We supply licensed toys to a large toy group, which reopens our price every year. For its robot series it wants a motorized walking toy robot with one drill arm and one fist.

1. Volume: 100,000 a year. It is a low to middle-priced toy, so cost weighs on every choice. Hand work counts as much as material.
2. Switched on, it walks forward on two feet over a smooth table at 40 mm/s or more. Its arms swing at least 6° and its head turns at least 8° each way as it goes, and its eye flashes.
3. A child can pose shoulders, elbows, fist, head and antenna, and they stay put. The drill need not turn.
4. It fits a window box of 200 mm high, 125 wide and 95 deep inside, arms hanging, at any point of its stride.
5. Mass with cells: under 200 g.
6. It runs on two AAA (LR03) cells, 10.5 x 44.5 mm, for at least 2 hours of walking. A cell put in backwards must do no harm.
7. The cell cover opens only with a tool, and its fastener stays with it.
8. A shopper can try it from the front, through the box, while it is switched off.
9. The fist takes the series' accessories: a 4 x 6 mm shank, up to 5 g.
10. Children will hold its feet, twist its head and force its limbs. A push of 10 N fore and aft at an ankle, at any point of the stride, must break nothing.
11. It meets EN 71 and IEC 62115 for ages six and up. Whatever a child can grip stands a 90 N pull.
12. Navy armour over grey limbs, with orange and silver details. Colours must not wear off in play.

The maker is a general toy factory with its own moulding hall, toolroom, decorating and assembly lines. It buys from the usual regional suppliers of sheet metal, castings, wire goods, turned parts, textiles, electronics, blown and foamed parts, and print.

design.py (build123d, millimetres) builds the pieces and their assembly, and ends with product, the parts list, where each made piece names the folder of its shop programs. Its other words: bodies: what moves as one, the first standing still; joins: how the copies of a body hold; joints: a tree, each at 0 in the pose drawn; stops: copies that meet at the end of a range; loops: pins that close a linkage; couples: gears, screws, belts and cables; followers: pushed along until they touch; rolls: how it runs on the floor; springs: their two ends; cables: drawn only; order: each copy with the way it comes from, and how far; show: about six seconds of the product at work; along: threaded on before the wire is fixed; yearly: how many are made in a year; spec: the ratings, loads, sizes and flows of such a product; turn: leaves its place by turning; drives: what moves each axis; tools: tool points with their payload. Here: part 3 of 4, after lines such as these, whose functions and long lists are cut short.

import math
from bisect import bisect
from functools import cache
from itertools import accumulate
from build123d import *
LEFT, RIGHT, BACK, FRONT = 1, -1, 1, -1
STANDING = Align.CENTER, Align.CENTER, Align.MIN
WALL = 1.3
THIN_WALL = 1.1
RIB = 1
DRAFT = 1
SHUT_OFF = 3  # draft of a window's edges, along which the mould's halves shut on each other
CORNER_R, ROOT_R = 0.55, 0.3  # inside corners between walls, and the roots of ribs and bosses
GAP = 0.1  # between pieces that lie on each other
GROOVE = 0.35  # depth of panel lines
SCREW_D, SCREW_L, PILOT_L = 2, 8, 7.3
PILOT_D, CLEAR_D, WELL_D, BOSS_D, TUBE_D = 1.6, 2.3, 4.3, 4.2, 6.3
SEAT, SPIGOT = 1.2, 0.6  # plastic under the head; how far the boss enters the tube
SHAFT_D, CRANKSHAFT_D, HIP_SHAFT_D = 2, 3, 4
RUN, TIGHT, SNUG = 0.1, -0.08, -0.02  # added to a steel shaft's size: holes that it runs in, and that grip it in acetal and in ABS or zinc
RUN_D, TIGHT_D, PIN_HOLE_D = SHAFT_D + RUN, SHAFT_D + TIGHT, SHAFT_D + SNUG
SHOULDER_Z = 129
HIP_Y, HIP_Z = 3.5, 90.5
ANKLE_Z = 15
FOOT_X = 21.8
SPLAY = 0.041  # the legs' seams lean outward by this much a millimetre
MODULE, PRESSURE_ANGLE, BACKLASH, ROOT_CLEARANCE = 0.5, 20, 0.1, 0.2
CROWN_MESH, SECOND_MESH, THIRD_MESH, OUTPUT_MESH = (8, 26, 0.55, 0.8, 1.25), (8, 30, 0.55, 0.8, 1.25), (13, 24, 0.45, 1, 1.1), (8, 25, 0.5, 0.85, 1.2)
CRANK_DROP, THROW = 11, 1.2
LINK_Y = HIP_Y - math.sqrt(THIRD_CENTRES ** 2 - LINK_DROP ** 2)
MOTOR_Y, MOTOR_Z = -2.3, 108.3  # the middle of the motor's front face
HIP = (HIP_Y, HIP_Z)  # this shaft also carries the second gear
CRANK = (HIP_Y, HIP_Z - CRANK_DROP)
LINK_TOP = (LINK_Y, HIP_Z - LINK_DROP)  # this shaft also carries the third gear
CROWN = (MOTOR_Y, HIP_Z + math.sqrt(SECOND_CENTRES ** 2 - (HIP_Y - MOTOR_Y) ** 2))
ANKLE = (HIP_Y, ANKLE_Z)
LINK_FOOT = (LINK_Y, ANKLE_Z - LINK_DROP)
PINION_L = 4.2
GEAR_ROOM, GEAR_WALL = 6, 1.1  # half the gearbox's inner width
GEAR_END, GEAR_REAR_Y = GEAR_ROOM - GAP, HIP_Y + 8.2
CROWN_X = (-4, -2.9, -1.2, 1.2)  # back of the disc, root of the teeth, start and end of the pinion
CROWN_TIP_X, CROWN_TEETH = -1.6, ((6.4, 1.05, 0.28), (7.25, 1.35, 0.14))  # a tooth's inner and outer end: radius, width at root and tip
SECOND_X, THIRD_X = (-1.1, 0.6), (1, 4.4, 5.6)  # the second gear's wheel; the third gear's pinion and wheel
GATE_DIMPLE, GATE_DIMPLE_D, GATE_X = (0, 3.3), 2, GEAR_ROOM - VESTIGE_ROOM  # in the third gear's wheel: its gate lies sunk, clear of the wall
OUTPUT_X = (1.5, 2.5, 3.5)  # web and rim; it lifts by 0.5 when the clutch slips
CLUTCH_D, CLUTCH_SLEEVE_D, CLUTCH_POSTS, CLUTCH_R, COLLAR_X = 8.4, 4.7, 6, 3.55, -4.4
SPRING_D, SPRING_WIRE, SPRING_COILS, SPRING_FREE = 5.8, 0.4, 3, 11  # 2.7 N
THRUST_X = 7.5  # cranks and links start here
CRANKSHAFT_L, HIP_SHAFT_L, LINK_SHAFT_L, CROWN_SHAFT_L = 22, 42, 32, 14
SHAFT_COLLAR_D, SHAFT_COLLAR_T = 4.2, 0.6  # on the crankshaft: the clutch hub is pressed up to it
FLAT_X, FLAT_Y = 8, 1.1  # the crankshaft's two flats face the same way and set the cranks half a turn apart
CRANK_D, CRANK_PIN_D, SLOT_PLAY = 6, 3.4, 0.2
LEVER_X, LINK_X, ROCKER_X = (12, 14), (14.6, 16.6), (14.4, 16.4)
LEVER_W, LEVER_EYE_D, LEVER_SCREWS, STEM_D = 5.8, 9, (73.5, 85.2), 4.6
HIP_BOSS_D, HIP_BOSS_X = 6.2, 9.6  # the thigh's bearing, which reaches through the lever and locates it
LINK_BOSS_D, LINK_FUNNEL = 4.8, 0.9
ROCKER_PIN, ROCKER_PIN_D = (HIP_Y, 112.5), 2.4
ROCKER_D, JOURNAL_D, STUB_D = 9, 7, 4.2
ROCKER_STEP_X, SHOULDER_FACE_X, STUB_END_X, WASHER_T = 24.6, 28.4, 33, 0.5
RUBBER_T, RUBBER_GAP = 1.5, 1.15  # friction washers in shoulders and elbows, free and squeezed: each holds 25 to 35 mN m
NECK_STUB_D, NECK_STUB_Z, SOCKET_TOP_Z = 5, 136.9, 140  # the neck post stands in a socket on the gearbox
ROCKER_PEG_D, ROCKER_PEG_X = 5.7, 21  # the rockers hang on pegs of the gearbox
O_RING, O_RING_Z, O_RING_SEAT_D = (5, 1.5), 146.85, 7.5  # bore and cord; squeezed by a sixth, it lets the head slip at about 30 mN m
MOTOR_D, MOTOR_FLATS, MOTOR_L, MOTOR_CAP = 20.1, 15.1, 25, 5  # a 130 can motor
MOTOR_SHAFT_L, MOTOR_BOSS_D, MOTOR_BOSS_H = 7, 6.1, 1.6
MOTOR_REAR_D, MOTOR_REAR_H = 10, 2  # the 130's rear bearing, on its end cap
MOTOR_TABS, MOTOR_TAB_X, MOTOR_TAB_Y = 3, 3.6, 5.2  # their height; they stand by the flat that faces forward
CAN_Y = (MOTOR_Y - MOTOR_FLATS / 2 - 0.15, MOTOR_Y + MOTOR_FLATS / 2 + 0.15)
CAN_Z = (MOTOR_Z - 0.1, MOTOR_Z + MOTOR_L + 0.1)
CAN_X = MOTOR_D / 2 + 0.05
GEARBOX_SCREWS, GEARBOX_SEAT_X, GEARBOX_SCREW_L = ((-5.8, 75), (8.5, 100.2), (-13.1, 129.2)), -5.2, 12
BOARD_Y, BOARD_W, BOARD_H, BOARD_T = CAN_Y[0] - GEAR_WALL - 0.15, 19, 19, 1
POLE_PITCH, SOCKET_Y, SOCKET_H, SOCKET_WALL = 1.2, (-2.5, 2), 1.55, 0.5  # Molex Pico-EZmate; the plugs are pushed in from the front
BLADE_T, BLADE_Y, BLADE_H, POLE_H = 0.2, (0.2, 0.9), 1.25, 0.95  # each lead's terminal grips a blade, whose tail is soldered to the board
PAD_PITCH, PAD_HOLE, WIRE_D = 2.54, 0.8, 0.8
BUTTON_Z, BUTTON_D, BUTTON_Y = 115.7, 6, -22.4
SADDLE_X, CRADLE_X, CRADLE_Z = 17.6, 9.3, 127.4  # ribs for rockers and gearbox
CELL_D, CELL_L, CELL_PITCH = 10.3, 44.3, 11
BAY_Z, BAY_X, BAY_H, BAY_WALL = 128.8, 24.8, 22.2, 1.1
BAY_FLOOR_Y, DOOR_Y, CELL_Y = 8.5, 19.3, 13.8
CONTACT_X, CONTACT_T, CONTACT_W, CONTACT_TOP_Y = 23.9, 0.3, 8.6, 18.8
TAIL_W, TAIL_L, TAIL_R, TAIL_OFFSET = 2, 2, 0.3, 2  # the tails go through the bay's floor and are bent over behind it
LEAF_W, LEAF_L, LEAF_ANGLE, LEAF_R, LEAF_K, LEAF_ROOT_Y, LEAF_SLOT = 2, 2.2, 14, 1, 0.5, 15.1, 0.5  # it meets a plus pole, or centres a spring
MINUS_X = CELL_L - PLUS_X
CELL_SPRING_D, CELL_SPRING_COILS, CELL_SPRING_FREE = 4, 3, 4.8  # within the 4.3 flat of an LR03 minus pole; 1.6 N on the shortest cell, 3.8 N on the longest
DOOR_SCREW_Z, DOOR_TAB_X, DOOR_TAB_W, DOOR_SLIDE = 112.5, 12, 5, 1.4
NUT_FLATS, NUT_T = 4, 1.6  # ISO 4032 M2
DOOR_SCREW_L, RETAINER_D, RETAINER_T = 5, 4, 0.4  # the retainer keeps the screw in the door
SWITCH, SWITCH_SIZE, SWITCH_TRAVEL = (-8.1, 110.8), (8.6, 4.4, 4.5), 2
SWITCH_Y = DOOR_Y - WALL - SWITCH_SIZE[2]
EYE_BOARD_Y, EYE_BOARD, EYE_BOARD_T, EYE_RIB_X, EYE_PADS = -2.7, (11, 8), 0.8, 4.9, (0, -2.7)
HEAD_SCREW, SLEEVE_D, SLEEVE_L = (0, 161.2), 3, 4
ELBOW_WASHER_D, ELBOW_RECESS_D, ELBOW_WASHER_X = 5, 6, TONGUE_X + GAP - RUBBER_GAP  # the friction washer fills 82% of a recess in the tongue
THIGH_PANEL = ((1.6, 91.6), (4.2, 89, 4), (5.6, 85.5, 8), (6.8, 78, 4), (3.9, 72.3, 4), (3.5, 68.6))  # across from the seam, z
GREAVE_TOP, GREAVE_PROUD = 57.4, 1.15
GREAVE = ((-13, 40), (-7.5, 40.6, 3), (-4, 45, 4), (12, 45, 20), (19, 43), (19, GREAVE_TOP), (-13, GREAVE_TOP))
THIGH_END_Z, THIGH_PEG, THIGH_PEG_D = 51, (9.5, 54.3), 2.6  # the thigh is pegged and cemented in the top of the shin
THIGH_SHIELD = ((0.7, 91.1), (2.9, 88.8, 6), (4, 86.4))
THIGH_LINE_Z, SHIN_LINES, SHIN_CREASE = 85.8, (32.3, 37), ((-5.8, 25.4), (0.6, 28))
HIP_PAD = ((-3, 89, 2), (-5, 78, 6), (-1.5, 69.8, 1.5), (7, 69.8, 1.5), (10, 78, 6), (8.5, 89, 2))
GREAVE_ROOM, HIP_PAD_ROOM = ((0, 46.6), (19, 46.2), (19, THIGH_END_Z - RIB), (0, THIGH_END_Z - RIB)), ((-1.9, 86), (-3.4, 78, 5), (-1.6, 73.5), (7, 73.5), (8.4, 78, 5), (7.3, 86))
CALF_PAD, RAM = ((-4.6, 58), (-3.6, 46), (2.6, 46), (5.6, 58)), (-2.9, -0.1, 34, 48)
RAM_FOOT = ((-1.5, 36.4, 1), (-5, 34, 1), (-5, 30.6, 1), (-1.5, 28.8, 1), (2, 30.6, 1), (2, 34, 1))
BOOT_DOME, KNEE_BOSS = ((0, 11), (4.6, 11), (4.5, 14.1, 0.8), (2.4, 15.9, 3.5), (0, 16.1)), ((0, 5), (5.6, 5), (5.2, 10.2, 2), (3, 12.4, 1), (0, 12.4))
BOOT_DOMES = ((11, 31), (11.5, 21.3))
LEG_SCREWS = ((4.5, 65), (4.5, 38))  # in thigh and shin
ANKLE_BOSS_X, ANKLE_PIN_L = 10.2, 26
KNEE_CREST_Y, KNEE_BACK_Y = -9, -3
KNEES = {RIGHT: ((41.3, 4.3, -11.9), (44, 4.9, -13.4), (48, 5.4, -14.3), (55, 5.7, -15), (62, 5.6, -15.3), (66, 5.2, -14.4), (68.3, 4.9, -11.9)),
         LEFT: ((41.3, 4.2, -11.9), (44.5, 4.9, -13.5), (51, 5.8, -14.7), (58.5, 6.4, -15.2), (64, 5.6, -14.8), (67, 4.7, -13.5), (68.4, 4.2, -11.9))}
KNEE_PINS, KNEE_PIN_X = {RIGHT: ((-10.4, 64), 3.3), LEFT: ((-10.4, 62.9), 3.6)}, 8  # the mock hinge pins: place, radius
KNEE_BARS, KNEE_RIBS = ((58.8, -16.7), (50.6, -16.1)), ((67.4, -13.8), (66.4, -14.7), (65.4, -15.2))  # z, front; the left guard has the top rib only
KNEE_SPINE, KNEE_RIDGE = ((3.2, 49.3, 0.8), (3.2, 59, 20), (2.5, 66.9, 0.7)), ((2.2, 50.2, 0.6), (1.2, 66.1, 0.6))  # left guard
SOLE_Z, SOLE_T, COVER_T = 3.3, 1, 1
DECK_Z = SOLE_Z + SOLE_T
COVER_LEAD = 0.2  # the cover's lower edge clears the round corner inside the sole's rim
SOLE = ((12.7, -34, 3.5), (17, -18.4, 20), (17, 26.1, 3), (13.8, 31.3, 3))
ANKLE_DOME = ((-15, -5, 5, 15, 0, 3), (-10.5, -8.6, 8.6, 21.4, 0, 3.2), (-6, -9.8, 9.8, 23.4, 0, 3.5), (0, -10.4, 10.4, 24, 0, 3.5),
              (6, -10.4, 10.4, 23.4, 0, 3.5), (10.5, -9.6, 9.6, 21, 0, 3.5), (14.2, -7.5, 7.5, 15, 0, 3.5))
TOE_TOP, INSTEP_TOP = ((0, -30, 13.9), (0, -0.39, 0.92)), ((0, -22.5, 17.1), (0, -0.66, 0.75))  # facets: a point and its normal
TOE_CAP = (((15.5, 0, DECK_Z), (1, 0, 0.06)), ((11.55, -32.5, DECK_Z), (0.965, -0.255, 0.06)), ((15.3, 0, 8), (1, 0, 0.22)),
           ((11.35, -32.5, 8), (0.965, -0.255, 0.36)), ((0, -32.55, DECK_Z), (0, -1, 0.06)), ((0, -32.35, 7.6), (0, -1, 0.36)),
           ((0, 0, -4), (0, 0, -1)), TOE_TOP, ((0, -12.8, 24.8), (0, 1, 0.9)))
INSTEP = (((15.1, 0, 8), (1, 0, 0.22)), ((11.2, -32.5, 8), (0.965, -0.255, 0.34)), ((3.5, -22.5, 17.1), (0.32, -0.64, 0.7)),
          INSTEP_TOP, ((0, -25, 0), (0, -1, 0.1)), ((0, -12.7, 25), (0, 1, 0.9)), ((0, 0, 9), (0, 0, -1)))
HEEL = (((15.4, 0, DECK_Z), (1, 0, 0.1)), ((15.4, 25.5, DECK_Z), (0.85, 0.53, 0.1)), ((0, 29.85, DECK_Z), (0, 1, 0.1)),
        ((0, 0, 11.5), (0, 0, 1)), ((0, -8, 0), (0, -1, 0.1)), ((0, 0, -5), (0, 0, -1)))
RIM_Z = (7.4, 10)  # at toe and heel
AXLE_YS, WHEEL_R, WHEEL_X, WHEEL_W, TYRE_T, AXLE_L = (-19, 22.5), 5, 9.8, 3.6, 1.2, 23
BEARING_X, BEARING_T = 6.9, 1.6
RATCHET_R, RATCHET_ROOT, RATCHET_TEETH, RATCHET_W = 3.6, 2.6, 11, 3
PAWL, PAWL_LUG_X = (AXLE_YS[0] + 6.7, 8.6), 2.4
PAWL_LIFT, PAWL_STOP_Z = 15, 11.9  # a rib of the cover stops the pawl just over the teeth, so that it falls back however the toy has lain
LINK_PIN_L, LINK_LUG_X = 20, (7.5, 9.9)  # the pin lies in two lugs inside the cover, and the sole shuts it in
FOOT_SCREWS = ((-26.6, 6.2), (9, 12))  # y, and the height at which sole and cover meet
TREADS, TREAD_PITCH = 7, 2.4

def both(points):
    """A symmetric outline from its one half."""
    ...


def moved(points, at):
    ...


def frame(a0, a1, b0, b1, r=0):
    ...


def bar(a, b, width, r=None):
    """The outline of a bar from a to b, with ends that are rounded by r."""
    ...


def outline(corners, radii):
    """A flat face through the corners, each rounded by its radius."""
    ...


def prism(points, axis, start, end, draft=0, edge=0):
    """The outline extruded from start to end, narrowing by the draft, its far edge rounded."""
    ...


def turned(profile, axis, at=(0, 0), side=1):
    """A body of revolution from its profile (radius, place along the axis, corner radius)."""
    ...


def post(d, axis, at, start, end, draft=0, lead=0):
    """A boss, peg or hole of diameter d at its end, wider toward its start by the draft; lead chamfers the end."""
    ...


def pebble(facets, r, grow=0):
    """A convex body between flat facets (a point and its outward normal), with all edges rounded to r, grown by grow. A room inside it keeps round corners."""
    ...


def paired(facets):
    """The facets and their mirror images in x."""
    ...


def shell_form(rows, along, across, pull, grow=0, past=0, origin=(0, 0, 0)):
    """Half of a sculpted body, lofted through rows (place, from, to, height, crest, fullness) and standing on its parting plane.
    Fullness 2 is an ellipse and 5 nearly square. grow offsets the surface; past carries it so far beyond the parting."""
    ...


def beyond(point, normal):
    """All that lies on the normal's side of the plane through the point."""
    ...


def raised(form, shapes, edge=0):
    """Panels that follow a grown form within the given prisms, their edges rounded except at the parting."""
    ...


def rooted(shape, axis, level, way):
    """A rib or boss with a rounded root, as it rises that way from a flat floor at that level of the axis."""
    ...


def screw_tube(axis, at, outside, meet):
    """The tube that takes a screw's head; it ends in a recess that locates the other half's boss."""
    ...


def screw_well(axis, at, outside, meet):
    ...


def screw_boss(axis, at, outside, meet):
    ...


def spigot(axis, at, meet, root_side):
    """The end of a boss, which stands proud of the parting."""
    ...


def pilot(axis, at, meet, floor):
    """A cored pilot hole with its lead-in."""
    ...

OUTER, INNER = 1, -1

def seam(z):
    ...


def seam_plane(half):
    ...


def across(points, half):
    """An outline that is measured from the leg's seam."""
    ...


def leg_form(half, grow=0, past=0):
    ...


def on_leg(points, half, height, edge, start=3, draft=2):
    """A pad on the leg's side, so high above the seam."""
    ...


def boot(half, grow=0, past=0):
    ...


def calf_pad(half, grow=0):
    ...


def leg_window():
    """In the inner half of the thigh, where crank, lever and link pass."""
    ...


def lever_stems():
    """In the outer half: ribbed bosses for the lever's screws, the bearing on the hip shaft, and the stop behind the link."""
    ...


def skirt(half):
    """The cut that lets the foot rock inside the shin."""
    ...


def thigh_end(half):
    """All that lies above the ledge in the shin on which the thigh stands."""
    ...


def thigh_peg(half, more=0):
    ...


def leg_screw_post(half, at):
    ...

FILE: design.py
def thigh_room(half, wall=THIN_WALL):
    room = leg_form(half, -wall, 1)
    return room + (leg_form(half, 0.7 - wall, 1) & on_leg(HIP_PAD_ROOM, half, 14, 0)) if half == OUTER else room

def thigh_half(half):
    screw, meet = LEG_SCREWS[0], seam(LEG_SCREWS[0][1]) - SPIGOT
    panel = lambda edge: prism(across((*edge, (-2, edge[-1][1]), (-2, edge[0][1])), half), "y", -14, 0)
    with BuildPart() as thigh:
        add(leg_form(half))
        add(raised(leg_form(half, 0.55), [panel(THIGH_PANEL)], 0.4))
        add(raised(leg_form(half, 0.85), [panel(THIGH_SHIELD)]))
        if half == OUTER:
            add(raised(leg_form(half, 0.8), [on_leg(HIP_PAD, half, 14, 0)], 0.5))
        else:
            add(turned(KNEE_BOSS, "x", screw, half).moved(Pos(seam(screw[1]), 0, 0)))  # round the knee screw
        line = prism(frame(-14, 18, THIGH_LINE_Z - 0.5, THIGH_LINE_Z + 0.5), "x", seam(THIGH_LINE_Z) + half * 11, seam(THIGH_LINE_Z) - half, DRAFT * 0.7)
        add(line - leg_form(half, -0.2, 1), mode=Mode.SUBTRACT)
        stems = lever_stems() if half == OUTER else []
        add(thigh_room(half) - [leg_screw_post(half, screw), *stems], mode=Mode.SUBTRACT)
        add([beyond(*seam_plane(-half)), thigh_peg(half, GAP)], mode=Mode.SUBTRACT)
        add(thigh_end(half), mode=Mode.INTERSECT)
        if half == OUTER:
            add([stem & beyond((seam(LEVER_SCREWS[0]) + 0.3, 0, 0), (-1, 0, 0)) for stem in stems])
            add([blind_bore(HIP_SHAFT_D + RUN, HIP, HIP_BOSS_X, HIP_SHAFT_L / 2 + GAP, draft=DRAFT / 2),
                 *(pilot("x", (HIP_Y, z), LEVER_X[1], LEVER_X[1] + 10) for z in LEVER_SCREWS)], mode=Mode.SUBTRACT)
            add(spigot("x", screw, meet, half))
            add(pilot("x", screw, meet, meet + PILOT_L), mode=Mode.SUBTRACT)
        else:
            add([leg_window(), screw_well("x", screw, 4, meet)], mode=Mode.SUBTRACT)
    return thigh.part


@cache
def make_left_thigh_outer():
    return thigh_half(OUTER)


@cache
def make_left_thigh_inner():
    return thigh_half(INNER)


def make_right_thigh_outer():
    return mirror(make_left_thigh_outer(), Plane.YZ)


def make_right_thigh_inner():
    return mirror(make_left_thigh_inner(), Plane.YZ)


def knee_form(side, half, grow=0, past=0):
    rows = tuple((z, front, KNEE_BACK_Y, width, KNEE_CREST_Y, 5) for z, width, front in KNEES[side])
    return shell_form(rows, (-SPLAY, 0, 1), (0, 1, 0), (half, 0, 0), grow, past, (seam(0), 0, 0))


def knee_pin(side, half, profile):
    at, r = KNEE_PINS[side]
    return turned([(p[0] and p[0] + r, *p[1:]) for p in profile], "x", at, half).moved(Pos(seam(at[1]), 0, 0))


def knee_guard(side, half):
    """The right guard has bars and ribs, the left one a ridged spine; both have dished pins."""
    x = KNEE_PIN_X
    shapes = [knee_form(side, half), knee_pin(side, half, ((0, 3), (0.1, 3), (0.01, x, 0.5), (-1.1, x), (-1.4, x - 0.35), (0, x - 0.35)))]
    shapes += [on_leg(frame(front, -11.5, z - 0.42, z + 0.42, 0.3), half, 3.9, 0, -1, DRAFT * 0.6) for z, front in KNEE_RIBS[:3 if side == RIGHT else 1]]
    if side == RIGHT:
        return shapes + [on_leg(frame(front, KNEE_CREST_Y + 1.5, z - 2.85, z + 2.85, 1.7), half, 6.7, 1.1, -1) for z, front in KNEE_BARS]
    strip = lambda edge: prism(across((*edge, (-2, edge[-1][1]), (-2, edge[0][1])), half), "y", -10.5, -18, DRAFT)
    return shapes + raised(knee_form(side, half, 0.8), [strip(KNEE_SPINE)], 0.5) + raised(knee_form(side, half, 1.3), [strip(KNEE_RIDGE)], 0.3)


def shin_room(side, half, wall=THIN_WALL):
    behind_pads = [leg_form(half, GREAVE_PROUD - 0.1 - wall, 1) & on_leg(GREAVE_ROOM, half, 14, 0, -1.5, DRAFT)]
    behind_pads += [turned([(0, 8), (4.3 - wall, 8), (4.1 - wall, 15 - wall), (2.6 - wall, 15.9 - wall), (0, 15.9 - wall)],
                           "x", at, half).moved(Pos(seam(at[1]), 0, 0)) for at in BOOT_DOMES]
    behind_pads.append(on_leg(frame(-4.6 + wall, 1.6 - wall, 29.6 + wall, 35.2 - wall, 1), half, 13.1 - wall, 0))
    knee = [knee_form(side, half, -wall, 1.3), knee_pin(side, half, ((0, 1), (-wall - 0.3, 1), (-wall - 0.45, KNEE_PIN_X - 0.35 - wall), (0, KNEE_PIN_X - 0.35 - wall)))]
    thigh = leg_form(half, GAP + (THIN_WALL - wall) / 3, 1.2) & thigh_end(half)
    return leg_form(half, -wall, 1) + [thigh, boot(half, -wall, 1.5), calf_pad(half, -wall), *behind_pads, *knee]


def shin_half(side, half):
    screw, meet = LEG_SCREWS[1], seam(LEG_SCREWS[1][1]) - SPIGOT
    with BuildPart() as shin:
        add([leg_form(half) & beyond((0, 0, THIGH_END_Z + 2), (0, 0, -1)), boot(half)])
        add(raised(leg_form(half, GREAVE_PROUD), [on_leg(GREAVE, half, 14, 0, -1.5, DRAFT)], 0.6))
        add(on_leg(bar(*SHIN_CREASE, 0.7), half, 6, 0, 16, DRAFT * 0.6) - leg_form(half, -0.2, 1), mode=Mode.SUBTRACT)
        notches = [p for z in SHIN_LINES for p in ((-11.6, z - 0.6), (-11.05, z), (-11.6, z + 0.6))]
        add(on_leg(((-5, 26), (-11.9, 26), *notches, (-11.4, 41.8), (-5, 41.8)), half, 4.7, 0, -1, DRAFT))  # shin plate
        add([calf_pad(half), on_leg(frame(*RAM, 1.2), half, 11.3, 1.1)])
        add(on_leg(RAM_FOOT, half, 13.2, 0.9))
        add([turned(BOOT_DOME, "x", at, half).moved(Pos(seam(at[1]), 0, 0)) for at in BOOT_DOMES])
        for shape in knee_guard(side, half):
            add(shape)
        ankle_boss = post(4.6, "x", ANKLE, FOOT_X + half * 20, FOOT_X + half * ANKLE_BOSS_X, DRAFT)
        add(shin_room(side, half) - [ankle_boss, leg_screw_post(half, screw), thigh_peg(half)], mode=Mode.SUBTRACT)
        add([beyond(*seam_plane(-half)), skirt(half)], mode=Mode.SUBTRACT)
        add(post(RUN_D, "x", ANKLE, FOOT_X, FOOT_X + half * (ANKLE_PIN_L / 2 + 0.1)), mode=Mode.SUBTRACT)
        if half == OUTER:
            add(spigot("x", screw, meet, half))
        add(pilot("x", screw, meet, meet + PILOT_L) if half == OUTER else screw_well("x", screw, 4, meet), mode=Mode.SUBTRACT)
    return shin.part


def make_left_leg_outer():
    return shin_half(LEFT, OUTER)


def make_left_leg_inner():
    return shin_half(LEFT, INNER)


def make_right_leg_outer():
    return mirror(shin_half(RIGHT, OUTER), Plane.YZ)


def make_right_leg_inner():
    return mirror(shin_half(RIGHT, INNER), Plane.YZ)


def make_leg_lever():
    """Built about the hip axis. A crank runs in its slot, and its fork rocks the arm."""
    (x0, x1), low, fork = LEVER_X, LEVER_SCREWS[0] - HIP_Z - 2.4, ROCKER_PIN[1] - HIP_Z
    with BuildPart() as lever:
        with BuildSketch(Plane.YZ.offset(x0)):
            half, waist = LEVER_W / 2, LEVER_W / 2 - 1.1
            side = ((half, low, 1.2), (half, 5, 4), (waist, 10, 4), (waist, fork - 6.5, 4), (half, fork - 2.5, 4), (half, fork + 2.2, 1))
            add(outline([Vector(p[:2]) for p in both(side)], [p[2] for p in both(side)]))
            with Locations((0, 0), (0, -CRANK_DROP)):
                Circle(LEVER_EYE_D / 2)
            with Locations((0, -CRANK_DROP)):
                SlotCenterToCenter(2 * THROW + 0.2, CRANK_PIN_D + SLOT_PLAY, 90, mode=Mode.SUBTRACT)
            with Locations((0, fork + 2)):
                SlotCenterToCenter(5, ROCKER_PIN_D + SLOT_PLAY, 90, mode=Mode.SUBTRACT)
            with Locations(*((0, z - HIP_Z) for z in LEVER_SCREWS)):
                Circle(SCREW_D / 2 + GAP, mode=Mode.SUBTRACT)
        extrude(amount=x1 - x0)
        add(shaft_bore(x0, x1, d=HIP_BOSS_D + 0.35), mode=Mode.SUBTRACT)
    return lever.part


def make_levelling_link():
    """Built about its upper eye."""
    (x0, x1), length = LINK_X, HIP_Z - ANKLE_Z
    with BuildPart() as link:
        with BuildSketch(Plane.YZ.offset(x0)):
            with Locations((0, -length / 2)):
                Rectangle(3.2, length)
            Circle(LINK_BOSS_D / 2)
            with Locations((0, -length)):
                Circle(2.15)
        extrude(amount=x1 - x0)
        add(post(LINK_BOSS_D - 0.2, "x", (0, 0), x0, THRUST_X + GAP, DRAFT * 0.6))
        add([blind_bore(RUN_D, (0, 0), THRUST_X + GAP, x1, LINK_FUNNEL), shaft_bore(x0, x1, (0, -length))], mode=Mode.SUBTRACT)
    return link.part


def foot_form(grow=0):
    """Toe cap, instep and heel, and the dome that moves inside the shin."""
    dome = shell_form(ANKLE_DOME, (0, 1, 0), (1, 0, 0), (0, 0, 1), grow, 0, (0, 0, DECK_Z - 0.5))
    return pebble(paired(TOE_CAP), 1.3, grow) + [pebble(paired(INSTEP), 0.6, grow), pebble(paired(HEEL), 1.3, grow), dome]


def link_window():
    x = FOOT_X - LINK_X[0] + 0.3
    return prism(frame(-x, x, LINK_Y - 4.3, LINK_Y + 4.3, 0.6), "z", 32, 17, DRAFT) + prism(frame(-11, 11, LINK_Y - 4.4, LINK_Y + 4.4), "z", 32, 19.8, DRAFT)


def bearing_ribs(start, end, draft=0):
    """Round the wheel axles and the pawl's trunnions."""
    axles = [prism(frame(s * BEARING_X - BEARING_T / 2, s * BEARING_X + BEARING_T / 2, y - 2.8, y + 2.8), "z", start, WHEEL_R + end, draft)
             for s in (LEFT, RIGHT) for y in AXLE_YS]
    return axles + [prism(frame(s * PAWL_LUG_X - BEARING_T / 2, s * PAWL_LUG_X + BEARING_T / 2, PAWL[0] - 2.3, PAWL[0] + 2.3), "z", start, PAWL[1] + end, draft)
                    for s in (LEFT, RIGHT)]


def pin_holes(side):
    """They grip ankle pin and link pin; the link pin passes freely through the outer wall."""
    return [*(post(PIN_HOLE_D, "x", at, side * 20, side * 7) for at in (ANKLE, LINK_FOOT)), post(CLEAR_D, "x", LINK_FOOT, side * 20, side * (LINK_LUG_X[1] + 1))]


def make_foot_cover():
    with BuildPart() as cover:
        add(foot_form() & beyond((0, 0, DECK_Z), (0, 0, 1)))
        heel_top = cover.faces().filter_by(Plane.XY).sort_by(Axis.Z)[-1]
        fillet(heel_top.edges().sort_by_distance((0, HIP_Y, ANKLE_Z))[:5], CORNER_R)  # where dome and toe cap rise from it, under the shin
        chamfer(cover.faces().sort_by(Axis.Z)[0].edges(), COVER_LEAD)
        with Locations(Plane(TOE_TOP[0], (1, 0, 0), TOE_TOP[1])):  # vent in the toe cap
            add(prism(both(((5.6, -0.6), (3.3, 5.3))), "z", 0.6, -GROOVE, 25), mode=Mode.SUBTRACT)
            add(prism(frame(-3.5, 3.5, 4.7, 6.3), "z", -0.6, 0.35, 25))
        with Locations(Plane(INSTEP_TOP[0], (1, 0, 0), INSTEP_TOP[1])), Locations((-2.1, 4.6), (2.1, 4.6)):  # laces
            add(prism(frame(-0.75, 0.75, -2.6, 2.6), "z", -0.1, 0.4, 45))
        bosses = [screw_boss("z", (0, y), 30, meet) for y, meet in FOOT_SCREWS]
        coaming = prism(frame(-11, 11, LINK_Y - 5.5, LINK_Y + 5.5), "z", 30, 18.5, DRAFT)
        ribs = [prism(frame(s * LINK_LUG_X[0], s * LINK_LUG_X[1], LINK_Y - 2.6, LINK_Y + 2.6), "z", LINK_FOOT[1] - 2.6, 22, -DRAFT * 0.55) for s in (LEFT, RIGHT)]
        ribs.append(prism(frame(-0.65, 0.65, AXLE_YS[0] - 1.4, AXLE_YS[0] + 2.4), "z", 24, PAWL_STOP_Z, DRAFT * 0.6))  # the pawl's stop
        add(foot_form(-COVER_T) - bosses - coaming - ribs - bearing_ribs(28, RUN_D / 2, DRAFT * 0.55), mode=Mode.SUBTRACT)
        add([link_window(), *(pilot("z", (0, y), meet, meet + (PILOT_L if y < 0 else 10)) for y, meet in FOOT_SCREWS)], mode=Mode.SUBTRACT)
        add([*pin_holes(LEFT), *pin_holes(RIGHT)], mode=Mode.SUBTRACT)
    return cover.part


def make_sole():
    toe, heel = SOLE[0][1], SOLE[-1][1]
    with BuildPart() as sole:
        add(prism(both(SOLE), "z", RIM_Z[1], SOLE_Z, 2, 0.7))
        add(beyond((0, toe, RIM_Z[0]), (0, RIM_Z[0] - RIM_Z[1], heel - toe)), mode=Mode.SUBTRACT)
        add(prism(both(((11.85, toe + 1.2, 2.4), (15.8, -18.2, 18), (15.8, heel - 5.55, 1.8), (13.1, heel - 1.2, 1.8))), "z", RIM_Z[1], DECK_Z, DRAFT, CORNER_R),
            mode=Mode.SUBTRACT)
        with Locations((0, toe + 2.9, SOLE_Z)), GridLocations(TREAD_PITCH, 0, TREADS, 1):  # ribbed strip under the toe
            add(prism(frame(-1.3, 1.3, -1.7, 1.7, 1.1), "z", 0.1, -1.15, 3, 0.9))
        for y in AXLE_YS:
            add([prism(frame(s * (WHEEL_X - WHEEL_W / 2 - 0.3), s * (WHEEL_X + WHEEL_W / 2 + 0.4), y - WHEEL_R - 0.4, y + WHEEL_R + 0.4, 0.5), "z", 0, DECK_Z)
                 for s in (LEFT, RIGHT)], mode=Mode.SUBTRACT)
            add(prism(frame(-BEARING_X + BEARING_T / 2, BEARING_X - BEARING_T / 2, y - 1.4, y + 1.4), "z", 0, DECK_Z), mode=Mode.SUBTRACT)
        add(prism(frame(-2, 2, AXLE_YS[0] - RATCHET_R - 0.4, AXLE_YS[0] + RATCHET_R + 0.4, 0.5), "z", 0, DECK_Z), mode=Mode.SUBTRACT)
        add(bearing_ribs(SOLE_Z + 0.5, RUN_D / 2,
                         DRAFT * 0.55) + [prism(frame(s * BEARING_X - BEARING_T / 2, s * BEARING_X + BEARING_T / 2, y - 2.8, y + 2.8),
                "z", SOLE_Z + 0.5, SOLE_Z - 0.4) for s in (LEFT, RIGHT) for y in AXLE_YS])
        for y, z, x in (*((y, WHEEL_R, WHEEL_X) for y in AXLE_YS), (*PAWL, PAWL_LUG_X + 1)):  # open bearings, which the cover's ribs close
            add(prism(((y - RUN_D / 2, z - RUN_D / 2, 1), (y + RUN_D / 2, z - RUN_D / 2, 1), (y + RUN_D / 2 + 0.05, z + 2), (y - RUN_D / 2 - 0.05, z + 2)),
                      "x", -x, x), mode=Mode.SUBTRACT)
        end, link = LINK_PIN_L / 2 + 0.15, FOOT_X - LINK_X[1] - 0.3
        ribs = [prism(frame(s * x0, s * x1, LINK_Y - 1.8, LINK_Y + 1.8), "z", SOLE_Z + 0.5, LINK_FOOT[1] + top, DRAFT * 0.55)  # at the link pin's ends, and beside the link
                for s in (LEFT, RIGHT) for x0, x1, top in ((end, end + 1.3, 1), (link - 1.1, link, -SHAFT_D / 2 - GAP))]
        add([rooted(shape, "z", DECK_Z, 1) for shape in (*ribs, *(screw_tube("z", (0, y), SOLE_Z + 0.5, meet) for y, meet in FOOT_SCREWS))])
        add([screw_well("z", (0, y), SOLE_Z - 0.1, meet) for y, meet in FOOT_SCREWS], mode=Mode.SUBTRACT)
    return sole.part


def make_wheel():
    r = WHEEL_R - TYRE_T
    with BuildPart() as wheel:
        Cylinder(r, WHEEL_W)
        with Locations((0, 0, WHEEL_W / 2)):
            add(turned([(1.9, 0.1), (r - 0.85, 0.1), (r - 0.9, -1.6), (1.95, -1.6)], "z"), mode=Mode.SUBTRACT)
        Hole(TIGHT_D / 2)
        chamfer(wheel.edges().filter_by(GeomType.CIRCLE).group_by(Axis.Z)[0], 0.2)
    return wheel.part


def make_tyre():
    with BuildPart() as tyre:
        Cylinder(WHEEL_R, WHEEL_W)
        fillet(tyre.edges().filter_by(GeomType.CIRCLE), 0.5)
        Hole(WHEEL_R - TYRE_T - 0.12)  # stretched over its wheel
    return tyre.part


def make_ratchet_wheel():
    pitch = 360 / RATCHET_TEETH
    tooth = ((RATCHET_ROOT, 0), (RATCHET_R, 0), (RATCHET_R - 0.05, -0.2 * pitch), (RATCHET_ROOT, -0.85 * pitch))
    with BuildPart() as wheel:
        add(prism([(r * math.cos(a := math.radians(90 + k * pitch - turn)), r * math.sin(a)) for k in range(RATCHET_TEETH) for r, turn in tooth],
                  "x", -RATCHET_W / 2, RATCHET_W / 2))
        add(shaft_bore(-RATCHET_W / 2, RATCHET_W / 2, d=TIGHT_D), mode=Mode.SUBTRACT)
    return wheel.part


def make_pawl():
    """Built about its trunnions. Its weight lays it on the ratchet."""
    tip = moved(((-0.4, RATCHET_R + 1.8, 0.8), (0.08, RATCHET_R + 0.1), (0.12, RATCHET_ROOT + 0.08), (0.4, RATCHET_ROOT + 0.15), (1.7, RATCHET_R)),
                (AXLE_YS[0] - PAWL[0], WHEEL_R - PAWL[1]))
    with BuildPart() as pawl:
        add(prism(((1.5, -1.5, 1.4), (1.5, 1.5, 1.4), *tip, (-2.6, -0.3), (-1, -1.5, 1)), "x", -1.4, 1.4))
        add([post(SHAFT_D - 0.1, "x", (0, 0), 0, s * (PAWL_LUG_X + BEARING_T / 2), 0, 0.2) for s in (LEFT, RIGHT)])
    return pawl.part


def make_ankle_pin():  # knurled in the foot cover
    return dowel(ANKLE_PIN_L)


def make_link_pin():  # knurled in one lug of the foot cover
    return dowel(LINK_PIN_L)


def make_axle():  # knurled at the wheels and the ratchet
    return dowel(AXLE_L)


# ---------------------------------------------------------------- gearbox

def shaft_bore(start, end, at=(0, 0), d=RUN_D):
    """A hole along x with a lead-in at each end."""
    r, lead = d / 2, 0.15
    return turned([(0, start - 0.01), (r + lead, start - 0.01), (r, start + lead), (r, end - lead), (r + lead, end + 0.01), (0, end + 0.01)], "x", at)


def blind_bore(d, at, mouth, floor, lead=0.3, draft=0):
    """A hole toward +x, of diameter d at its floor, with a lead-in at its mouth."""
    r = d / 2 + (floor - mouth) * math.tan(math.radians(draft))
    return turned([(0, mouth - 0.01), (r + lead, mouth - 0.01), (r, mouth + 1.5 * lead), (d / 2, floor), (0, floor)], "x", at)


def teeth(count, shift, addendum, dedendum, start, end, turn=0):
    """An involute spur gear along x, one of whose teeth points to +y before the turn."""
    pitch, angle = MODULE * count / 2, math.radians(PRESSURE_ANGLE)
    base, root, tip = pitch * math.cos(angle), pitch + MODULE * (shift - dedendum), pitch + MODULE * (shift + addendum)
    involute = lambda r: math.tan(a := math.acos(min(base / r, 1))) - a
    half = lambda r: (math.pi / 2 + 2 * shift * math.tan(angle) - BACKLASH / MODULE / 2) / count + involute(pitch) - involute(r)
    low = max(base, root + 0.05)
    radii, edges = (low, low + 0.45 * (tip - low), tip), []
    for k in range(count):
        at = lambda r, a: Vector(start, r, 0).rotate(Axis.X, turn + 360 * k / count + math.degrees(a))
        rising, falling, foot = [at(r, -half(r)) for r in radii], [at(r, half(r)) for r in radii[::-1]], half(low)
        edges += [Edge.make_line(at(root, -foot), rising[0]), Edge.make_three_point_arc(*rising), Edge.make_line(rising[-1], falling[0]),
                  Edge.make_three_point_arc(*falling), Edge.make_line(falling[-1], at(root, foot)),
                  Edge.make_line(at(root, foot), at(root, 2 * math.pi / count - foot))]
    return Solid.extrude(Face(Wire(edges)), (end - start, 0, 0))


def toward(a, b):
    return math.degrees(math.atan2(b[1] - a[1], b[0] - a[0]))


def pinion_teeth(mesh, start, end, turn=0):
    """Turned toward its wheel, it points a tooth at it."""
    count, _, shift, addendum, mate = mesh
    return teeth(count, shift, addendum, mate + ROOT_CLEARANCE, start, end, turn)


def wheel_teeth(mesh, start, end, turn):
    """Turned toward its pinion, it points a gap at it."""
    _, count, shift, mate, addendum = mesh
    return teeth(count, -shift, addendum, mate + ROOT_CLEARANCE, start, end, turn + 180 / count)


def make_motor_pinion():
    with BuildPart() as pinion:
        add(pinion_teeth(CROWN_MESH, 0, PINION_L))
        add(shaft_bore(0, PINION_L, d=SHAFT_D - 0.05), mode=Mode.SUBTRACT)
    return pinion.part


def make_crown_gear():
    (back, root, shoulder, end), count, hub = CROWN_X, CROWN_MESH[1], GAP / 2 - GEAR_ROOM
    ends = [Wire.make_polygon([(x, y, r) for y, x in both(((foot / 2, root), (tip / 2, CROWN_TIP_X)))]) for r, foot, tip in CROWN_TEETH]
    with BuildPart() as gear:
        add([post(2 * CROWN_TEETH[1][0] + 0.15, "x", (0, 0), back, root), post(4, "x", (0, 0), hub, back), post(5.4, "x", (0, 0), root, shoulder)])
        add(pinion_teeth(SECOND_MESH, shoulder, end, toward(CROWN, HIP)))
        add([Solid.make_loft(ends, ruled=True).rotate(Axis.X, (k + 0.5) * 360 / count) for k in range(count)])
        add(shaft_bore(hub, end), mode=Mode.SUBTRACT)
    return gear.part


def make_second_gear():
    with BuildPart() as gear:
        add([wheel_teeth(SECOND_MESH, *SECOND_X, toward(HIP, CROWN)), pinion_teeth(THIRD_MESH, SECOND_X[1], GEAR_END, toward(HIP, LINK_TOP))])
        add(shaft_bore(SECOND_X[0], GEAR_END, d=HIP_SHAFT_D + RUN), mode=Mode.SUBTRACT)
    return gear.part


def make_third_gear():
    with BuildPart() as gear:
        add([pinion_teeth(OUTPUT_MESH, *THIRD_X[:2], toward(LINK_TOP, CRANK)), wheel_teeth(THIRD_MESH, *THIRD_X[1:], toward(LINK_TOP, HIP))])
        add([shaft_bore(THIRD_X[0], THIRD_X[2]), post(GATE_DIMPLE_D, "x", GATE_DIMPLE, THIRD_X[2], GATE_X, 20)], mode=Mode.SUBTRACT)
    return gear.part


def clutch_posts():
    return [(CLUTCH_R * math.cos(2 * math.pi * k / CLUTCH_POSTS), CLUTCH_R * math.sin(2 * math.pi * k / CLUTCH_POSTS)) for k in range(CLUTCH_POSTS)]


def make_output_gear():
    """It rides on the clutch hub, and a spring presses its ring of holes onto the hub's posts."""
    start, web, end = OUTPUT_X
    with BuildPart() as gear:
        add(wheel_teeth(OUTPUT_MESH, start, end, toward(CRANK, LINK_TOP)))
        add([post(CLUTCH_D + 0.25, "x", (0, 0), end, web), shaft_bore(start, web, d=CLUTCH_SLEEVE_D + 0.15),
             *(post(1.2, "x", at, start, web) for at in clutch_posts())], mode=Mode.SUBTRACT)
    return gear.part


def make_clutch_hub():
    start, web, end = OUTPUT_X
    with BuildPart() as hub:
        add([post(CLUTCH_D, "x", (0, 0), web, end), post(CLUTCH_SLEEVE_D - 0.12, "x", (0, 0), web, COLLAR_X, DRAFT * 0.55, 0.2)])
        add([post(0.5, "x", at, web, web - 0.5, 33) for at in clutch_posts()])
        add(shaft_bore(COLLAR_X, end, d=CRANKSHAFT_D + TIGHT), mode=Mode.SUBTRACT)
    return hub.part


def make_clutch_collar():
    with BuildPart() as collar:
        add(post(SPRING_D + 0.8, "x", (0, 0), COLLAR_X, -GEAR_END, 0, 0.3))
        add(shaft_bore(-GEAR_END, COLLAR_X, d=CRANKSHAFT_D + TIGHT), mode=Mode.SUBTRACT)
    return collar.part


def make_clutch_spring():
    with BuildPart() as spring:
        Cylinder(SPRING_D / 2, OUTPUT_X[0] - COLLAR_X, align=STANDING)
        Hole(SPRING_D / 2 - SPRING_WIRE)
    return spring.part


def crankshaft_profile():
    r, end, collar = CRANKSHAFT_D / 2, CRANKSHAFT_L / 2, OUTPUT_X[2]
    return [(0, -end), (r - 0.3, -end), (r, 0.3 - end), (r, collar), (SHAFT_COLLAR_D / 2, collar), (SHAFT_COLLAR_D / 2, collar + SHAFT_COLLAR_T),
            (r, collar + SHAFT_COLLAR_T), (r, end - 0.3), (r - 0.3, end), (0, end)]


def make_crankshaft():  # knurled under the clutch
    with BuildPart() as shaft:
        add(turned(crankshaft_profile(), "z"))
        add([prism(frame(-2, 2, FLAT_Y, 2), "z", s * FLAT_X, s * CRANKSHAFT_L) for s in (LEFT, RIGHT)], mode=Mode.SUBTRACT)
    return shaft.part


def make_hip_shaft():  # knurled in the left wall
    return dowel(HIP_SHAFT_L, HIP_SHAFT_D)


def make_link_shaft():  # knurled in the left wall
    return dowel(LINK_SHAFT_L)


def make_crank():
    """It is pressed on until the shaft's end meets the floor of its D bore."""
    with BuildPart() as crank:
        add(post(CRANK_D, "x", (0, 0), LEVER_X[0] - GAP, THRUST_X + GAP, DRAFT))
        add(post(CRANK_PIN_D, "x", (0, THROW), LEVER_X[0] - GAP, LEVER_X[1], 0, 0.4))
        flat = prism(((FLAT_X + 0.1, 2), (FLAT_X + 0.6, FLAT_Y), (CRANKSHAFT_L, FLAT_Y), (CRANKSHAFT_L, 2)), "z", -2, 2)
        add(blind_bore(CRANKSHAFT_D + SNUG, (0, 0), THRUST_X + GAP, CRANKSHAFT_L / 2, 0.2) - flat, mode=Mode.SUBTRACT)
    return crank.part


def gearbox_form(half, grow=0, start=0):
    """The rooms of gears and motor, or with grow the walls round them."""
    front, rear, floor = CAN_Y[0] - grow, GEAR_REAR_Y + grow, CRANK[1] - 6.95 - grow
    roof, edge, hidden = CAN_Z[0] - GEAR_WALL + grow, CORNER_R + 0.4 * grow, 0 if grow else 0.8  # the outer roof lies in the motor's floor
    gears = ((front, roof, hidden), (CAN_Y[1] + grow, roof, hidden), (rear, 101.8 + grow / 2, 2 + grow),
             (rear, 88, 8 + grow), (rear - 1.8, floor, 6.6 + grow), (-8 - grow, floor, 2 + grow), (front, 81, 3))
    can = frame(front, CAN_Y[1] + grow, CAN_Z[0] - grow, CAN_Z[1] + grow, edge + 0.15)
    return [prism(gears, "x", half * start, half * (GEAR_ROOM + grow), DRAFT * 0.6, edge),
            prism(can, "x", half * start, half * (CAN_X + grow), DRAFT * 0.6, edge)]


def motor_openings(half):
    """For the motor's front bearing, and for its rear bearing and terminals."""
    r, low, high = MOTOR_REAR_D / 2 + 0.15, CAN_Z[1] - 1, CAN_Z[1] + MOTOR_REAR_H + 0.45
    seat = post(2 * r, "z", (0, MOTOR_Y), low - 1, high + 1) + prism(frame(-r, r, CAN_Y[0], MOTOR_Y), "z", low - 1, high + 1)
    return [post(MOTOR_BOSS_D + 0.06, "z", (0, MOTOR_Y), MOTOR_Z - 2, MOTOR_Z + 1),
            seat & prism(frame(CAN_Y[0] + 0.7, CAN_Y[1], low, high), "x", -half, half * (r + 1), SHUT_OFF)]


def motor_vents(half):
    """They let the motor's heat out into the chest: one in the side, one in front and one behind."""
    return [prism(frame(MOTOR_Y - 5.8, MOTOR_Y + 5.8, MOTOR_Z + 1.8, CRADLE_Z - 2.8, 1.5), "x", half * (CAN_X - 1), half * (CAN_X + GEAR_WALL + 1), SHUT_OFF),
            prism(frame(CAN_Y[0] - 1.6, CAN_Y[0] + 1, MOTOR_Z + 2.5, MOTOR_Z + 15), "x", -half, half * 6.5, DRAFT),
            prism(frame(CAN_Y[1] - 1, CAN_Y[1] + 2, MOTOR_Z + 8.5, MOTOR_Z + 22), "x", -half, half * 6.5, SHUT_OFF)]


def board_pocket(half):
    """The slot that holds the control board by its sides, and the opening in front of it for plugs and wires."""
    def cut(front, back, reach, more, draft):
        return prism(frame(front, back, BUTTON_Z - BOARD_H / 2 - more, BUTTON_Z + BOARD_H / 2 + more), "x", 0, half * reach, draft)

    wall, lip = BOARD_Y + 0.2, BOARD_W / 2 - 0.9
    return [cut(BOARD_Y - BOARD_T - 0.14, wall, BOARD_W / 2 + 0.05, 0.14, DRAFT * 0.6),
            cut(BOARD_Y - 5, wall, BOARD_W / 2, 2, DRAFT * 0.6) & cut(BOARD_Y - 4, wall + 1, lip, 1.5, SHUT_OFF)]

def neck_socket():
    return turned([(0, NECK_STUB_Z - GAP), (NECK_STUB_D / 2 + 0.08, NECK_STUB_Z - GAP), (NECK_STUB_D / 2 + 0.08, SOCKET_TOP_Z - 0.3),
                   (NECK_STUB_D / 2 + 0.38, SOCKET_TOP_Z + 0.1), (0, SOCKET_TOP_Z + 0.2)], "z")


def rocker_peg_core(half):
    r, floor = ROCKER_PEG_D / 2 - 1, CAN_X + GEAR_WALL
    return turned([(0, floor), (r, floor, ROOT_R), (r + 0.12, ROCKER_PEG_X + 1), (0, ROCKER_PEG_X + 1)], "x", (0, SHOULDER_Z), half)


def backing_fins(half):
    """On the left they stand behind the door's nut, on the right behind the slide switch."""
    nut = [(DOOR_Y - WALL - NUT_T, DOOR_SCREW_Z + way * 1.8, 1.2, 2.6) for way in (-1, 1)]
    return [prism(frame(CAN_Y[1] + 0.5, y - GAP, z - thick / 2, z + thick / 2), "x", 0, half * reach, DRAFT * 0.55)
            for y, z, thick, reach in (nut if half == LEFT else [(SWITCH_Y, SWITCH[1] + 1.6, 1.4, CAN_X)])]


def gearbox_half(half):
    wall_x = GEAR_ROOM + GEAR_WALL
    with BuildPart() as box:
        add(gearbox_form(half, GEAR_WALL))
        add([rooted(post(d, "x", at, half * GEAR_ROOM, half * end, DRAFT), "x", half * wall_x, half) for at, d, end in (
            (HIP, HIP_BOSS_D + 0.4, HIP_BOSS_X - GAP), (LINK_TOP, LINK_BOSS_D, THRUST_X), (CRANK, CRANK_D, THRUST_X), (CROWN, 4.4, CROWN_SHAFT_L / 2 + GAP + RIB))])
        add(prism(frame(BOARD_Y - BOARD_T - 1.2, CAN_Y[0] + 0.3, BUTTON_Z - BOARD_H / 2 - 1.1, BUTTON_Z + BOARD_H / 2 + 1.1, 0.9),
                  "x", 0, half * (BOARD_W / 2 + 1.1), DRAFT * 0.6, 0.5))
        add(board_pocket(half), mode=Mode.SUBTRACT)
        peg = post(ROCKER_PEG_D, "x", (0, SHOULDER_Z), half * CAN_X, half * ROCKER_PEG_X, DRAFT * 0.6, 0.3)
        add([rooted(peg, "x", half * (CAN_X + GEAR_WALL), half), *backing_fins(half)])
        # the neck's socket is open in front for the eye's wires
        add(post(NECK_STUB_D + 2.2, "z", (0, 0), CAN_Z[1] + 0.5, SOCKET_TOP_Z) & prism(frame(-1.6, 5, CAN_Z[1], SOCKET_TOP_Z), "x", 0, half * 5, DRAFT * 0.6))
        add(prism(frame(1, 5, CAN_Z[1] + 0.5, NECK_STUB_Z), "x", 0, half * 3.4, DRAFT * 0.6))  # its foot, behind the motor's rear bearing
        add([*gearbox_form(half, 0, 0), rocker_peg_core(half), neck_socket()], mode=Mode.SUBTRACT)
        end = wall_x - 0.2 if half == LEFT else GEARBOX_SEAT_X
        add([post(BOSS_D, "x", at, end, 0, DRAFT * 0.6) for at in GEARBOX_SCREWS[:2]] + [post(BOSS_D + 0.4, "x", GEARBOX_SCREWS[2], 0, end, DRAFT * 0.6)])
        ties = moved(((-3.7, 1.9), (-2.6, -2.8, 1.6), (1.9, -2.9), (1.9, 0), (0, 1.9)), GEARBOX_SCREWS[0]), moved(frame(0.6, 3.6, -1.9, 1.9), GEARBOX_SCREWS[1])
        add([prism(tie, "x", half * GEAR_ROOM, 0, DRAFT * 0.6) for tie in ties])  # from the inner bosses to the wall
        if half == LEFT:
            add(rooted(post(4, "x", CROWN, GEAR_ROOM + 0.5, CROWN_X[3] + GAP, DRAFT), "x", GEAR_ROOM, RIGHT))  # the crown gear runs against it
            add(post(4, "x", LINK_TOP, GEAR_ROOM + 0.5, THIRD_X[2] + GAP))  # and the third gear against this pad
            add([pilot("x", at, 0, wall_x + 0.1) for at in GEARBOX_SCREWS], mode=Mode.SUBTRACT)
        else:
            add([post(TUBE_D, "x", at, 0.2 - wall_x, GEARBOX_SEAT_X + 0.9) for at in GEARBOX_SCREWS[:2]])
            add([post(CLEAR_D, "x", at, -wall_x, 1, DRAFT * 0.55)
                 for at in GEARBOX_SCREWS] + [post(WELL_D, "x", at, -wall_x - 1, GEARBOX_SEAT_X) for at in GEARBOX_SCREWS[:2]], mode=Mode.SUBTRACT)
        add([*motor_openings(half), *motor_vents(half)], mode=Mode.SUBTRACT)
        add([post(d, "x", at, 0, half * end) for at, d, end in (
            (HIP, HIP_SHAFT_D + SNUG, HIP_BOSS_X), (LINK_TOP, PIN_HOLE_D, 9), (CRANK, CRANKSHAFT_D + RUN, 9), (CROWN, RUN_D, CROWN_SHAFT_L / 2 + GAP))],
            mode=Mode.SUBTRACT)
    return box.part


def make_gearbox_left():
    return gearbox_half(LEFT)


def make_gearbox_right():
    return gearbox_half(RIGHT)


# ---------------------------------------------------------------- contacts and boards

def leaf_length():
    """The leaf in the flat, from the start of its bend."""
    return LEAF_L + math.radians(LEAF_ANGLE) * (LEAF_R + LEAF_K * CONTACT_T)


def tail_places(cells):
    return [y - math.copysign(TAIL_OFFSET, y) for y in cells] if len(cells) > 1 else [TAIL_OFFSET]


def contact_outline(cells, tail):
    """In the flat, x rises from the bay's floor; the tails are so long."""
    half, top = (CONTACT_W + (len(cells) - 1) * CELL_PITCH) / 2, CONTACT_TOP_Y - BAY_FLOOR_Y
    tails = [p for y in tail_places(cells) for p in ((0, y - TAIL_W / 2, 0.2), (-tail, y - TAIL_W / 2, 0), (-tail, y + TAIL_W / 2, 0), (0, y + TAIL_W / 2, 0.2))]
    return [(top, half, 1), (top, -half, 1), (0, -half, 0.5), *tails, (0, half, 0.5)]


def tail_length():
    """A tail in the flat, before it is bent over."""
    return BAY_WALL - TAIL_R + math.pi / 2 * (TAIL_R + CONTACT_T / 2) + TAIL_L


def leaf_slot(y):
    """The U that frees a leaf."""
    root, tip = LEAF_ROOT_Y - BAY_FLOOR_Y, LEAF_ROOT_Y - BAY_FLOOR_Y - leaf_length()
    side = [(tip, LEAF_W / 2, 0.2), (root + 0.3, LEAF_W / 2, 0.2), (root + 0.3, LEAF_W / 2 + LEAF_SLOT, 0.2), (tip - LEAF_SLOT, LEAF_W / 2 + LEAF_SLOT, 0.5)]
    return [(x, y + w, r) for x, w, r in side] + [(x, y - w, r) for x, w, r in side[::-1]]


def contact(cells, bent=True):
    root, knee = LEAF_ROOT_Y - BAY_FLOOR_Y, TAIL_R - BAY_WALL
    with BuildPart() as plate:
        add(prism(contact_outline(cells, -knee if bent else tail_length()), "z", 0, CONTACT_T))
        for y in tail_places(cells) if bent else ():
            bend, tail = Axis((knee, y, CONTACT_T + TAIL_R), (0, 1, 0)), prism(frame(knee - TAIL_L, knee, y - TAIL_W / 2, y + TAIL_W / 2), "z", 0, CONTACT_T)
            add([Solid.revolve(tail.faces().sort_by(Axis.X)[-1], 90, bend), tail.rotate(bend, 90)])
        for y in cells:
            bend = Axis((root, y, CONTACT_T + LEAF_R), (0, 1, 0))
            add([prism(leaf_slot(y), "z", -1, 1), prism(frame(root - leaf_length() - 0.1, root, y - LEAF_W / 2 - 0.1, y + LEAF_W / 2 + 0.1), "z", -1, 1)],
                mode=Mode.SUBTRACT)
            leaf = prism(frame(root - LEAF_L, root, y - LEAF_W / 2, y + LEAF_W / 2), "z", 0, CONTACT_T)
            add([Solid.revolve(leaf.faces().sort_by(Axis.X)[-1], LEAF_ANGLE, bend), leaf.rotate(bend, LEAF_ANGLE)])
    return plate.part


def make_terminal_contact():
    return contact((0,))


def make_bridge_contact():
    return contact((-CELL_PITCH / 2, CELL_PITCH / 2))


def make_cell_spring():
    with BuildPart() as spring:
        Cylinder(CELL_SPRING_D / 2, CONTACT_X - MINUS_X, align=STANDING)
        Hole(CELL_SPRING_D / 2 - SPRING_WIRE)
    return spring.part


def make_control_board():
    with BuildPart() as board:
        Box(BOARD_W, BOARD_H, BOARD_T, align=STANDING)
    return board.part


def make_eye_board():
    with BuildPart() as board:
        with BuildSketch():
            Rectangle(*EYE_BOARD)
            with Locations((0, 0), EYE_PADS), GridLocations(PAD_PITCH, 0, 2, 1):
                Circle(PAD_HOLE / 2, mode=Mode.SUBTRACT)
        extrude(amount=EYE_BOARD_T)
    return board.part


# ---------------------------------------------------------------- bought parts

def pan_screw(length, head_d, head_h, point):
    with BuildPart() as screw:
        add(turned([(0, head_h), (0.34 * head_d, head_h), (head_d / 2, 0.55 * head_h, 0.6), (head_d / 2, 0),
                    (SCREW_D / 2, 0), (SCREW_D / 2, point - length), (max(SCREW_D / 2 - point, 0.2), -length), (0, -length)], "z"))
        with Locations((0, 0, head_h)):
            Box(2, 0.5, 1.6, mode=Mode.SUBTRACT)
            Box(0.5, 2, 1.6, mode=Mode.SUBTRACT)
    return screw.part


def make_screw():
    return pan_screw(SCREW_L, 3.8, 1.66, 1.6)


def make_gearbox_screw():
    return pan_screw(GEARBOX_SCREW_L, 3.8, 1.66, 1.6)


def make_door_screw():
    return pan_screw(DOOR_SCREW_L, 4, 1.6, 0.24)


def make_door_nut():
    with BuildPart() as nut:
        with BuildSketch():
            RegularPolygon(NUT_FLATS / 2, 6, major_radius=False)
            Circle(SCREW_D / 2, mode=Mode.SUBTRACT)
        extrude(amount=NUT_T)
    return nut.part


def plain_ring(outside, bore, height):
    with BuildPart() as ring:
        Cylinder(outside / 2, height, align=STANDING)
        Hole(bore / 2)
    return ring.part


def make_screw_retainer():
    return plain_ring(RETAINER_D, SCREW_D, RETAINER_T)


def make_thrust_washer():
    return plain_ring(5, 2.2, 0.3)


def make_shoulder_washer():
    return plain_ring(6, 2.7, WASHER_T)


def make_shoulder_friction_washer():
    return plain_ring(JOURNAL_D - 0.5, STUB_D, RUBBER_T)


def make_elbow_friction_washer():
    return plain_ring(ELBOW_WASHER_D, 2.2, RUBBER_T)


def make_wire_sleeve():
    return plain_ring(SLEEVE_D, SLEEVE_D - 1, SLEEVE_L)


def make_neck_o_ring():
    with BuildPart() as ring:
        Torus(sum(O_RING) / 2, O_RING[1] / 2)
    return ring.part


def plug_outline(poles, more=0):
    """The ears at the wires' end are its key."""
    x, (mouth, back) = poles * POLE_PITCH / 2 + more, SOCKET_Y
    return both(((x + 0.4, mouth + SOCKET_WALL - more), (x + 0.4, mouth + 1.5 + more), (x, mouth + 1.5 + more), (x, back - SOCKET_WALL + more)))


def pole_places(poles):
    return [(pole - (poles - 1) / 2) * POLE_PITCH for pole in range(poles)]


def make_socket_contact():
    (front, back), tail, t = BLADE_Y, SOCKET_Y[1] + 0.2, BLADE_T
    with BuildPart() as blade:
        add(prism(((front, 0), (tail, 0), (tail, t), (back, t), (back, BLADE_H), (front, BLADE_H)), "x", -t / 2, t / 2))
    return blade.part


def socket_contacts(poles):
    return [make_socket_contact().moved(Pos(x, 0, 0)) for x in pole_places(poles)]


def plug_socket(poles):
    x = poles * POLE_PITCH / 2
    with BuildPart() as socket:
        add(prism(frame(-x - 0.9, x + 0.9, *SOCKET_Y), "z", 0, SOCKET_H))
        add([prism(plug_outline(poles, SNUG / 2), "z", 0.3, SOCKET_H), prism(frame(-x + 0.1, x - 0.1, SOCKET_Y[0], 0), "z", 0.45, SOCKET_H),
             *socket_contacts(poles)], mode=Mode.SUBTRACT)
    return socket.part


def wire_plug(poles):
    with BuildPart() as plug:
        add(prism(plug_outline(poles), "z", 0.3, SOCKET_H))
        add([*socket_contacts(poles), *(post(WIRE_D + GAP, "y", (x, POLE_H), SOCKET_Y[0], BLADE_Y[1]) for x in pole_places(poles))], mode=Mode.SUBTRACT)
    return plug.part


def make_socket():
    return plug_socket(2)


def make_plug():
    return wire_plug(2)


def make_switch_socket():
    return plug_socket(3)


def make_switch_socket_contact():
    return make_socket_contact()


def make_switch_plug():
    return wire_plug(3)


def make_supply_socket():
    return plug_socket(4)


def make_supply_socket_contact():
    return make_socket_contact()


def make_supply_plug():
    return wire_plug(4)


def dowel(length, d=SHAFT_D):
    with BuildPart() as pin:
        Cylinder(d / 2, length, align=STANDING)
        chamfer(pin.edges().filter_by(GeomType.CIRCLE), d / 10)
    return pin.part


def make_crown_shaft():
    return dowel(CROWN_SHAFT_L)


def make_cell():
    with BuildPart() as cell:
        Cylinder(CELL_D / 2, CELL_L - 1.2, align=STANDING)
        chamfer(cell.edges().filter_by(GeomType.CIRCLE), 0.4)
        Cylinder(1.85, CELL_L, align=STANDING)
    return cell.part


def make_led():
    with BuildPart() as led:
        add(turned([(0, 0), (1.9, 0), (1.9, 1), (1.5, 1), (1.5, 5.16, 1.45), (0, 5.16)], "z"))
        with Locations((0, 0, -2)), GridLocations(PAD_PITCH, 0, 2, 1):
            Box(0.5, 0.5, 4)
    return led.part


def make_motor():
    with BuildPart() as motor:
        for less, top, length in ((0, 0, MOTOR_L - MOTOR_CAP), (1, MOTOR_CAP - MOTOR_L, MOTOR_CAP)):  # can and end cap
            with BuildSketch(Plane.XY.offset(top)):
                Circle((MOTOR_D - less) / 2)
                Rectangle(MOTOR_D, MOTOR_FLATS - less, mode=Mode.INTERSECT)
            extrude(amount=-length)
        fillet(motor.faces().sort_by(Axis.Z)[-1].edges(), 0.9)
        add([post(MOTOR_BOSS_D, "z", (0, 0), 0, MOTOR_BOSS_H), post(MOTOR_REAR_D, "z", (0, 0), -MOTOR_L, -MOTOR_L - MOTOR_REAR_H)])
        add(post(SHAFT_D + 0.04, "z", (0, 0), -MOTOR_BOSS_H - 1, MOTOR_BOSS_H), mode=Mode.SUBTRACT)
        with Locations((0, MOTOR_TAB_Y, -MOTOR_L - MOTOR_TABS / 2)), GridLocations(2 * MOTOR_TAB_X, 0, 2, 1):
            Box(1.6, 0.4, MOTOR_TABS)
    return motor.part


def make_motor_shaft():
    with BuildPart() as shaft:
        add(post(SHAFT_D, "z", (0, 0), -MOTOR_BOSS_H - 0.9, MOTOR_SHAFT_L, 0, 0.2))
    return shaft.part


def make_slide_switch():
    length, width, height = SWITCH_SIZE
    with BuildPart() as body:
        add([prism(frame(-length / 2 + less, length / 2 - less, -width / 2 + less, width / 2 - less), "z", start, height)
             for less, start in ((0.2, 0), (0, 0.8))])
        with Locations((0, 0, height)):
            Box(SWITCH_TRAVEL + 2.2, 1.7, 2, mode=Mode.SUBTRACT)
        with Locations((0, 0, -1.2)), GridLocations(SWITCH_TRAVEL, 0, 3, 1):
            Box(0.6, 0.4, 4)
        with Locations((0, 0, -1)), GridLocations(length - 0.4, 0, 2, 1):
            Box(0.3, 1.1, 4)
    return body.part


def make_switch_lever():
    with BuildPart() as lever:
        with Locations((-SWITCH_TRAVEL / 2, 0, SWITCH_SIZE[2] - 0.95)):
            Box(2, 1.5, 4.95, align=STANDING)
    return lever.part
